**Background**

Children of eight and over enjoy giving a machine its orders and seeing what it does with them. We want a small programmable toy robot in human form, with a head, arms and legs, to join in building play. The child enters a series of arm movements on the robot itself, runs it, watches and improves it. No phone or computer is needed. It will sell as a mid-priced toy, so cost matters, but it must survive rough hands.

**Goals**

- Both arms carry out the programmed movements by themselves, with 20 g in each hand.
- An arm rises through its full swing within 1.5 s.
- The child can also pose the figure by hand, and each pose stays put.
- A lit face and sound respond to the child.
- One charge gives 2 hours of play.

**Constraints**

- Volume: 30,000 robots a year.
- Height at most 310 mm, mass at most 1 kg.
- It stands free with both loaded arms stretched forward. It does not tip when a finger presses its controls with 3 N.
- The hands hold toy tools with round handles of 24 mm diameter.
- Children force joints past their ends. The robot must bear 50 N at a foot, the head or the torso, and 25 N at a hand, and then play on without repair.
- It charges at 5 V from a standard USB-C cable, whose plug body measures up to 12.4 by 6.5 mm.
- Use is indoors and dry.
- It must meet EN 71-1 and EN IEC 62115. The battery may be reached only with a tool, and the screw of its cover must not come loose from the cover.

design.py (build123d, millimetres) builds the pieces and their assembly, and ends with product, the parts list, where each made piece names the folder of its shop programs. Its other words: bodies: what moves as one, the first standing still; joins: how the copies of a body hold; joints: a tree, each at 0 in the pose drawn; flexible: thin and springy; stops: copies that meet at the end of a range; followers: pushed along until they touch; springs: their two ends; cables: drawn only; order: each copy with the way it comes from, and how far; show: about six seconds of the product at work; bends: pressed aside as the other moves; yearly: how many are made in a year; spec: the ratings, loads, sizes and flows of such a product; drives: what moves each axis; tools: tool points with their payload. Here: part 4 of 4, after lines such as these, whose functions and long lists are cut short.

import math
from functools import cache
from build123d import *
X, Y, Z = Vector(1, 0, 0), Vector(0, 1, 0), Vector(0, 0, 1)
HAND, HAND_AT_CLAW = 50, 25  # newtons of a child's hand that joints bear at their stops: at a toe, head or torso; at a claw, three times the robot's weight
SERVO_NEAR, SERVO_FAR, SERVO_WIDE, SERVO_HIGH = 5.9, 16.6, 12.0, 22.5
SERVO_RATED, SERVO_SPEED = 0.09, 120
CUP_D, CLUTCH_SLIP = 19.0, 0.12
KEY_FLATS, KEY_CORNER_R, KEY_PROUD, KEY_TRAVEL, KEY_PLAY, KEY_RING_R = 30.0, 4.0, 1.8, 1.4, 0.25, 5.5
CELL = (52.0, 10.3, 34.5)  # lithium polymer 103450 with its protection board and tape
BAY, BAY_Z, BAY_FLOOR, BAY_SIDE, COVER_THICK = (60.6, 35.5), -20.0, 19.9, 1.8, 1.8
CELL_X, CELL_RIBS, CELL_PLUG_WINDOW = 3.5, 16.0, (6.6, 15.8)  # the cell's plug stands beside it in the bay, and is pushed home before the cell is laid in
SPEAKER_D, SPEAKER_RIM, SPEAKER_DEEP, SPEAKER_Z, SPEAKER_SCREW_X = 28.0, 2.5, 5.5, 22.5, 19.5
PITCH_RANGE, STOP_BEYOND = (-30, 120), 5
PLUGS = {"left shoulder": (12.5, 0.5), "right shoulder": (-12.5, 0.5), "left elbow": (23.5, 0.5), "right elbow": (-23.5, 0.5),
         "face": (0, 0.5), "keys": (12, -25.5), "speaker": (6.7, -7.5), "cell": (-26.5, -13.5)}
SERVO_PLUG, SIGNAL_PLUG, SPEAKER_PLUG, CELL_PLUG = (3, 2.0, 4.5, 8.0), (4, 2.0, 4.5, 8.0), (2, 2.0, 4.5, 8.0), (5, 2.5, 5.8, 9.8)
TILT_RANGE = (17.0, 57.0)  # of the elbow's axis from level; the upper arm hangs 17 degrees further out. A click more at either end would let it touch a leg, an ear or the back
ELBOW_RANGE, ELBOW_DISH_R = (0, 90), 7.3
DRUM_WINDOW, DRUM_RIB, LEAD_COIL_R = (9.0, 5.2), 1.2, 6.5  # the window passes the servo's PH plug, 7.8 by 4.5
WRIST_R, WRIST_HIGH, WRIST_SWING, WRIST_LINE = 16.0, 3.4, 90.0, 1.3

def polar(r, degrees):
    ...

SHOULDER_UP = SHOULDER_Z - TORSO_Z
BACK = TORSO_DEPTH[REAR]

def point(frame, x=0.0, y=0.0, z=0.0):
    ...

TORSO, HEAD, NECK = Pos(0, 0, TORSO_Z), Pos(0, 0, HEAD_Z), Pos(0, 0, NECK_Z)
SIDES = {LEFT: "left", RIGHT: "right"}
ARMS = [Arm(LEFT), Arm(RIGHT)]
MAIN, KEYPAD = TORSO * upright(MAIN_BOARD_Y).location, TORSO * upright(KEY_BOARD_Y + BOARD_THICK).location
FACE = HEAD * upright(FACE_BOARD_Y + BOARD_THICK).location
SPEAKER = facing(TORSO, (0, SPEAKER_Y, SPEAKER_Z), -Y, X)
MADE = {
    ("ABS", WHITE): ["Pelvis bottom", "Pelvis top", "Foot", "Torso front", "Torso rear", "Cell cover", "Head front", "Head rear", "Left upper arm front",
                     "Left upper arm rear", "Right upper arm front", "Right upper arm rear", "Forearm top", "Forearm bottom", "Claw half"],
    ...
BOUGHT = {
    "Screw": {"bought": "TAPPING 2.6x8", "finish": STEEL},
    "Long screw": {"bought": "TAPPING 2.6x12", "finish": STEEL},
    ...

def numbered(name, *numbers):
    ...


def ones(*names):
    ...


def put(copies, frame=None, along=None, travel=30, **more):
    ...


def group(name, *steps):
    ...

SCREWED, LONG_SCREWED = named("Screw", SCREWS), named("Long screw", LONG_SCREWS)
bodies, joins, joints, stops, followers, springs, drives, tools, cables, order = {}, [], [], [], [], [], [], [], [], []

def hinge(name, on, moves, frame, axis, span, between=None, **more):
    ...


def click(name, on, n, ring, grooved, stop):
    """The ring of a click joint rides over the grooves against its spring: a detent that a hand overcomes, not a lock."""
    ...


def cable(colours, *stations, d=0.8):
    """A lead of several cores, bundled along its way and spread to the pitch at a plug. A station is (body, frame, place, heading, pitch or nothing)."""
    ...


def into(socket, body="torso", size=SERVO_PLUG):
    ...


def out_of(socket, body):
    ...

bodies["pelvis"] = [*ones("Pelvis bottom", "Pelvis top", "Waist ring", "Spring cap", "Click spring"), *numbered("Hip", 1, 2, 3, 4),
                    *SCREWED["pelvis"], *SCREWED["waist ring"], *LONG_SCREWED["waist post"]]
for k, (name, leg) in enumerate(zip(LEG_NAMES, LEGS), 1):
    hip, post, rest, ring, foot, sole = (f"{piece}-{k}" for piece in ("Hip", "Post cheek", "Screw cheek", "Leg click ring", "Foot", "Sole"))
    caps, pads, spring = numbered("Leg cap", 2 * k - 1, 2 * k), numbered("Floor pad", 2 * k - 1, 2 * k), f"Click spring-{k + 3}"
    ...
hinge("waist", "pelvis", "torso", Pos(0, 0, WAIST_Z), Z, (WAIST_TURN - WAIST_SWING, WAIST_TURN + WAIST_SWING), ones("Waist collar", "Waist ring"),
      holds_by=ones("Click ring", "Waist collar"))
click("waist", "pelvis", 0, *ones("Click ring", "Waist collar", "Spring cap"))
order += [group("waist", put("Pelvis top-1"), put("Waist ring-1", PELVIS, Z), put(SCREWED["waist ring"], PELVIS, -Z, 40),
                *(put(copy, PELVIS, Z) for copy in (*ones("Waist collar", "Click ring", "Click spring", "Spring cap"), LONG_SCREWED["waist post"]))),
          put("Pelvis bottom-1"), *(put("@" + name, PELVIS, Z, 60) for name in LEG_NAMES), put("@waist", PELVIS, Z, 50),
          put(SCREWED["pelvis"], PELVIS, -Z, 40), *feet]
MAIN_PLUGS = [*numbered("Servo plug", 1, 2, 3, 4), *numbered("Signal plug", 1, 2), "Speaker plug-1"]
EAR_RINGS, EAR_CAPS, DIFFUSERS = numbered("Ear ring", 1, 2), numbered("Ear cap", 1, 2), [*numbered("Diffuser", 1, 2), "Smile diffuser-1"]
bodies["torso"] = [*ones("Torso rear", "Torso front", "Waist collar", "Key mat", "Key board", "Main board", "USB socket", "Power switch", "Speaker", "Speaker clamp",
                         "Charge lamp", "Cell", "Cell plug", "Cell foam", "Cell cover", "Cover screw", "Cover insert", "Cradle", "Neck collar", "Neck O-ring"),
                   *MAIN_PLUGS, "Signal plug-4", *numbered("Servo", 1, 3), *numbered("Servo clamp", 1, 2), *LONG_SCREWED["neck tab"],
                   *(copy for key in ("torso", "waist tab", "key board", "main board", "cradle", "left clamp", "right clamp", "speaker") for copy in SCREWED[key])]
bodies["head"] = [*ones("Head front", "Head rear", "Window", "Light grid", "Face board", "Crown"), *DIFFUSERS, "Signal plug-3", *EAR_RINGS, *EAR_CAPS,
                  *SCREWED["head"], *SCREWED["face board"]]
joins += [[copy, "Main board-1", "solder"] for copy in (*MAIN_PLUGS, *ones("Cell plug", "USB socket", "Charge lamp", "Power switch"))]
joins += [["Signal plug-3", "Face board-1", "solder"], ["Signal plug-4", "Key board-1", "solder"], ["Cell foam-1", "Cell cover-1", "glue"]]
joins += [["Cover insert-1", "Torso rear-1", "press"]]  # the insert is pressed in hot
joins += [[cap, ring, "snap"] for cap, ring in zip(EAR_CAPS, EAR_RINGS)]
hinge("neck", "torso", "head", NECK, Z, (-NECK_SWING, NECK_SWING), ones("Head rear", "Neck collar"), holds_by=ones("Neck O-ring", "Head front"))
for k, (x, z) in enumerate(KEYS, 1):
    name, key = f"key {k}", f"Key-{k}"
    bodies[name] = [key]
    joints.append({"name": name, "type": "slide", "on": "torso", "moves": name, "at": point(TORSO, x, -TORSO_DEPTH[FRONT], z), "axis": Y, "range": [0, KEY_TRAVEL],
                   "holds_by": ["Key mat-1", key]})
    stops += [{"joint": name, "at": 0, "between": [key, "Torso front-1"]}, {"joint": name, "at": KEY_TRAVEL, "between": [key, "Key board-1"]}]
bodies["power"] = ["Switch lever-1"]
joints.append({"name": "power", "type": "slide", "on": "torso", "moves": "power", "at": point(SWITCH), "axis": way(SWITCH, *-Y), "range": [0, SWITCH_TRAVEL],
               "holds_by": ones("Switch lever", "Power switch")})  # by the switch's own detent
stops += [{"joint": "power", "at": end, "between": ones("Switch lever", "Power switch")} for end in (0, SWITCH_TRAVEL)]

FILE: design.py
order += [group("main board", put("Main board-1"), put(MAIN_PLUGS, MAIN, Z), put(ones("Cell plug", "USB socket", "Charge lamp"), MAIN, -Z),
                put(ones("Power switch", "Switch lever"), MAIN, -Z)),
          group("back", put("Torso rear-1"), put("Cover insert-1", TORSO, Y),
                *(put(copy, TORSO, -Y, 60) for copy in ("Speaker-1", "Speaker clamp-1", SCREWED["speaker"], "@main board", SCREWED["main board"], "Cradle-1", SCREWED["cradle"]))),
          group("key board", put("Key board-1"), put("Signal plug-4", KEYPAD, -Z)),
          group("chest", put("Torso front-1"), *(put(copy, TORSO, Y, 50) for copy in (*numbered("Key", 1, 2, 3), "Key mat-1", "@key board", SCREWED["key board"]))),
          group("cover", put("Cell cover-1"), put("Cell foam-1", TORSO, -Y)),
          group("face board", put("Face board-1"), put("Signal plug-3", FACE, -Z)),
          group("neck", put("Neck collar-1"), put("Neck O-ring-1", in_place="opened")),  # O-rings are stretched over the flange
          *(group(f"{SIDES[s]} ear", put(ring), put(cap, HEAD, X * s)) for s, ring, cap in zip(SIDES, EAR_RINGS, EAR_CAPS)),
          group("head", put("Head front-1"), *(put(copy, HEAD, Y, 70) for copy in (*ones("Window", "Light grid"), DIFFUSERS, "@face board", SCREWED["face board"],
                                                                                  "@left ear", "@right ear", "Crown-1", "@neck", "Head rear-1", SCREWED["head"])))]


def clutch_steps(n, frame):
    return [put(f"Clutch-{n}", frame, Z), put(f"Clutch screw-{n}", frame, Z)]

# Supply and leads:
#   USB-C 5 V, 0.5 A -> charger, with a lamp that is lit until the cell is full -> cell. The controller feels USB's 5 V and keeps the servos off.
#   Cell, 3.7 V 2000 mAh, 6 A, on a 5-way XH plug in its bay (plus and minus doubled, thermistor) -> 5 A resettable fuse.
#   Fuse, or USB while it is plugged in -> power transistor, worked by the slide switch -> logic rail 3.7 V (4.7 V from USB), 0.2 A,
#   with 100 uF of its own: controller, amplifier, face.
#   Fuse -> transistor that opens softly -> a step-up converter for each arm, 5 V 1.3 A -> its two servos, 0.45 A each where the clutch lets go,
#   0.65 A at stall. All four stalled take 5.2 A from a cell at 3.6 V, which then still gives 3 V, and 2.9 A through each converter's 4 A switch;
#   under 3.6 V no run starts. The transistor conducts only while the controller holds it on, so the slide switch cuts the drives, as does any key in a run.
#   Each servo: 3-way lead (5 V, minus, pulse) to its own PH plug and its own shunt; its potentiometer is inside it. A loaded arm takes 0.3 A;
#   over 0.4 A for a tenth of a second ends the run. After that, and after switching on, each servo sweeps slowly from stop to stop, which seats
#   a slipped clutch; where the current rises at the stops gives the joint's zero, and so trims out the spline's steps.
#   Face board: 4-way lead (plus, two eyes, smile) through the neck. Speaker: 2-way lead from the amplifier.
#   Key board: 4-way lead (plus, run key, the two other keys, minus), 110 long, so that it is plugged in with the chest held 80 away.
SERVO_CORES, SIGNAL_CORES = ["brown", "red", "orange"], ["red", "yellow", "green", "black"]
cable(SIGNAL_CORES, out_of("face board", "head"), ("head", HEAD, (0, 0, -26), -Z), ("torso", NECK, (0, 0, 5), -Z), ("torso", TORSO, (0, -13, 34), -Z),
      ("torso", TORSO, (0, -13, 14), -Z), into("face"))
cable(SIGNAL_CORES, out_of("key board", "torso"), *(("torso", TORSO, *station) for station in (((-9, -15, -15), -X), ((-25, -13, -15), -X), ((-34, -11, -23), -Z),
                                                                                              ((-25, -9, -31), X), ((2, -7, -30), X))), into("keys"))
cable(["red", "red", "white", "black", "black"], ("torso", TORSO, (CELL_X - CELL[0] / 2, 22.6, -23.5), (-1, 0, -0.5)),
      *(("torso", TORSO, (PLUGS["cell"][0], y, z), heading) for y, z, heading in ((22, -29.8, -Z), (26.1, -33.9, Y), (30.2, -29.8, Z), (30.3, -25, Z))),
      into("cell", size=CELL_PLUG), d=1.2)
cable(["red", "black"], ("torso", SPEAKER, (6, -7.5, SPEAKER_RIM + 0.3), Z), ("torso", TORSO, (6.7, 16, 8), (0, -1, -0.6)), ("torso", TORSO, (6.7, 6, 4.5), (0, -1, -0.3)),
      ("torso", TORSO, (6.7, -0.5, -2), -Z), into("speaker"))

# ---- Arms
shoulders = []
for k, arm in enumerate(ARMS, 1):
    s, side, title, out = arm.s, arm.name, arm.name.title(), X * arm.s
    hub, front, rear, lever, drum, top, bottom, collar, o_ring_copy, liner, elbow_cap = (f"{piece}-{k}" for piece in (
        "Shoulder hub", "Ball front", "Ball rear", "Spread lever", "Elbow drum", "Forearm top", "Forearm bottom", "Wrist collar", "Wrist O-ring",
        "Claw liner", "Elbow cap"))
    shell_front, shell_rear, outer, inner = ones(f"{title} upper arm front", f"{title} upper arm rear", f"{title} fork outer", f"{title} fork inner")
    caps, halves, ring, spring = numbered("Small cap", 2 * k - 1, 2 * k), numbered("Claw half", 2 * k - 1, 2 * k), f"Click ring-{k + 1}", f"Click spring-{k + 1}"
    units = [[f"{piece}-{n}" for piece in ("Servo", "Servo output", "Clutch", "Clutch screw")] for n in (2 * k - 1, 2 * k)]
    ball_body, upper, fore, claw = (f"{side} {link}" for link in ("ball", "upper arm", "forearm", "claw"))
    bodies[ball_body] = [hub, front, rear, spring, caps[0], *units[0][1:], *LONG_SCREWED[side + " post"]]
    bodies[upper] = [shell_front, shell_rear, lever, outer, inner, caps[1], elbow_cap, *units[1][1:], *SCREWED[side + " fork"], *LONG_SCREWED[side]]
    bodies[fore] = [top, bottom, drum, units[1][0], f"Servo screw-{k}", *SCREWED[side + " forearm"]]
    bodies[claw] = [collar, o_ring_copy, liner, *halves]
    joins += [[caps[0], front, "glue"], [caps[1], inner, "glue"], [elbow_cap, outer, "glue"], [*halves, "weld"]]  # solvent cement; ultrasonic weld
    hinge(side + " shoulder", "torso", ball_body, arm.shoulder, -X, [end - arm.pitch for end in PITCH_RANGE])
    hinge(side + " spread", ball_body, upper, arm.shoulder, Y * -s, [end - arm.tilt for end in TILT_RANGE], [lever, front], holds_by=[ring, lever])
    click(side + " spread", ball_body, k, ring, lever, rear)
    hinge(side + " elbow", upper, fore, arm.fork, -X, [end - arm.bend for end in ELBOW_RANGE])
    hinge(side + " wrist", fore, claw, arm.wrist, Z * s, (-WRIST_SWING - arm.roll, WRIST_SWING - arm.roll), [collar, bottom], holds_by=[o_ring_copy, top])
    drives += [{"joint": f"{side} {joint}", "by": unit[:2], "rated": SERVO_RATED, "peak": CLUTCH_SLIP, "speed": SERVO_SPEED}
               for joint, unit in zip(("shoulder", "elbow"), units)]
    tools.append({"on": liner, "at": point(arm.claw), "payload_kg": 0.02})
    order += [group(side + " wrist", put(collar), put(o_ring_copy, in_place="opened")),
              group(claw, put(halves[0]), *(put(copy, arm.claw, Y, 40) for copy in (liner, f"@{side} wrist", halves[1]))),
              group(side + " drum", put(drum), put(units[1][:2], arm.drum, X, 40), put(f"Servo screw-{k}", arm.drum, X), *clutch_steps(2 * k, arm.servos[1])),
              group(side + " servo", put(units[0][:2]), *clutch_steps(2 * k - 1, arm.servos[0])),
              group(fore, put(top), *(put(copy, arm.forearm, Y, 50) for copy in (f"@{side} drum", "@" + claw, bottom, SCREWED[side + " forearm"])),
                    put(inner, arm.fork, -out, 40), put(outer, arm.fork, out, 40), put(SCREWED[side + " fork"], arm.fork, out),
                    put(caps[1], arm.fork, -out), put(elbow_cap, arm.fork, out)),
              group(ball_body, put(front), *(put(copy, arm.ball, Y) for copy in (lever, ring, spring, hub, rear, LONG_SCREWED[side + " post"])), put(caps[0], arm.ball, -Y)),
              group(side + " arm", put("@" + ball_body), put(shell_front, arm.upper, -Y, 40), put("@" + fore, arm.upper, Y, 130),
                    put(shell_rear, arm.upper, Y, 40), put(LONG_SCREWED[side], arm.upper, Y), put(f"@{side} servo", TORSO, -out))]
    shoulders += [put(f"@{side} arm", TORSO, -Y, 110), put(f"Servo clamp-{k}", TORSO, -Y, 50), put(SCREWED[side + " clamp"], TORSO, -Y, 50)]
    m = lambda x, y, z: (s * x, y, z)
    cable(SERVO_CORES, ("torso", TORSO, m(4.2, 0, SHOULDER_UP + SERVO_NEAR), Z), ("torso", TORSO, m(4.2, -5, 41), -Y), ("torso", TORSO, m(5, -10, 35), -Z),
          ("torso", TORSO, m(5.5, -10, 9), -Z), into(side + " shoulder"))
    # The elbow's lead lies in most of a turn round the fork's inner hub, which tightens from radius 7.7 to 5.8 as the arm bends; then in a loop
    # over the ball's post, behind the keys, which is longest with the arm down and bows out as it spreads; then in a loop behind the hub.
    coil = lambda link, frame, x, turn: (link, frame, m(x, *polar(LEAD_COIL_R, turn)), (0, *polar(1, turn + 90)))
    cable(SERVO_CORES, (fore, arm.forearm, m(-7, 0, SERVO_NEAR), m(-0.4, 0, 1)), (fore, arm.forearm, m(-11.5, -0.8, 8.6), m(-1, -0.5, -0.1)),
          coil(fore, arm.forearm, -15, 150), coil(fore, arm.forearm, -15.4, 205), *(coil(upper, arm.fork, -15.6, turn) for turn in (225, 290, 355)),
          (upper, arm.fork, m(-14.6, 7, 10.4), m(0.2, 0, 1)), (upper, arm.fork, m(-10.5, 7.4, 14.3), m(1, 0, 0.25)), (upper, arm.fork, m(-3, 7.4, 19), m(1, 0, 0.8)),
          (upper, arm.fork, m(3, 7.2, 27), m(0.2, 0, 1)), (upper, arm.upper, m(21, 2.7, -11.8), m(-0.9, 0, 0.45)), (upper, arm.upper, m(14, 2.6, -9.6), m(-0.9, 0, 0.45)),
          (ball_body, arm.shoulder, m(10.6, 5.8, 2), m(-0.3, 0.3, 1)), (ball_body, arm.shoulder, m(0, 7, 10.2), m(-1, 0, 0)),
          (ball_body, arm.shoulder, m(-9.8, 5, 4), m(-0.6, -0.5, -0.6)), (ball_body, arm.shoulder, m(-16, 0.8, 0.3), m(-1, -0.25, -0.1)),
          (ball_body, arm.shoulder, m(-24, 0, 0), m(-1, 0, 0)), (ball_body, arm.shoulder, m(-28.8, 5, 5), (0, 1, 1)),
          ("torso", TORSO, m(34.4, 17, 30), -Z), ("torso", TORSO, m(34.5, 6, 15), (0, -1, -0.8)), ("torso", TORSO, m(29, -1.5, 3), m(-1, 0, -0.6)), into(side + " elbow"))

COVER_HINGE = point(TORSO, 0, BACK - 1, BAY_Z - BAY[1] / 2)
# Base, head and each arm are screwed fast to the back as they are laid in, so that nothing is loose when the chest goes on.
order += [put("@back", TORSO, Y, 110), put(SCREWED["waist tab"], TORSO, -Y, 60), put("@head", TORSO, -Y, 90), put(LONG_SCREWED["neck tab"], TORSO, -Y, 60), *shoulders,
          put("@chest", TORSO, -Y, 120), put(SCREWED["torso"], TORSO, Y, 70), put("Cell-1", TORSO, Y),
          put("@cover", turn={"at": COVER_HINGE, "axis": -X, "angle": 20}, path=[[0, 1.4, 3.7], [0, 30, 0]]), put("Cover screw-1", TORSO, Y)]

product = {
    "name": "Builder robot",
    "yearly": 30000,
    "pieces": {name: {"folder": name.lower().replace(" ", "_"), "material": material, "finish": finish} | ({"flexible": True} if name == "Clutch" else {})
               for (material, finish), names in MADE.items() for name in names} | BOUGHT,
    "bodies": bodies, "joins": joins, "joints": joints, "stops": stops, "followers": followers, "springs": springs,
    "bends": [["Key mat-1", key] for key in numbered("Key", 1, 2, 3)],
    "drives": drives, "tools": tools, "cables": cables, "order": order,
    "show": [*({"move": {joint: to}, "seconds": 0.45} for joint, to in (("right spread", 10), ("left spread", 10), ("waist", 30), ("neck", -30),
                                                                       ("left wrist", 70), ("right wrist", -85))),
             {"move": {"key 1": KEY_TRAVEL}, "seconds": 0.2},
             {"move": {"key 1": 0}, "light": True, "seconds": 0.2},
             {"move": {"left shoulder": 60, "left elbow": -45}, "seconds": 0.8},
             {"move": {"left shoulder": 95, "left elbow": 25, "right shoulder": 60, "right elbow": -50}, "seconds": 0.9},
             {"move": {"left shoulder": 25, "left elbow": -20, "right shoulder": 100, "right elbow": 20}, "seconds": 0.9},
             {"move": {f"{side} {joint}": 0 for side in SIDES.values() for joint in ("shoulder", "elbow")}, "seconds": 1.3}],
    "spec": {"grams": 810, "size": [None, None, 280], "volts": 3.7, "watts": 3, "run_hours": 2,
             "loads": [*({"joint": joint, "newtons": HAND_AT_CLAW} for joint in ("left spread", "left elbow")),
                       *({"joint": joint, "newtons": HAND} for joint in ("neck", "waist", "left front leg"))]},
}
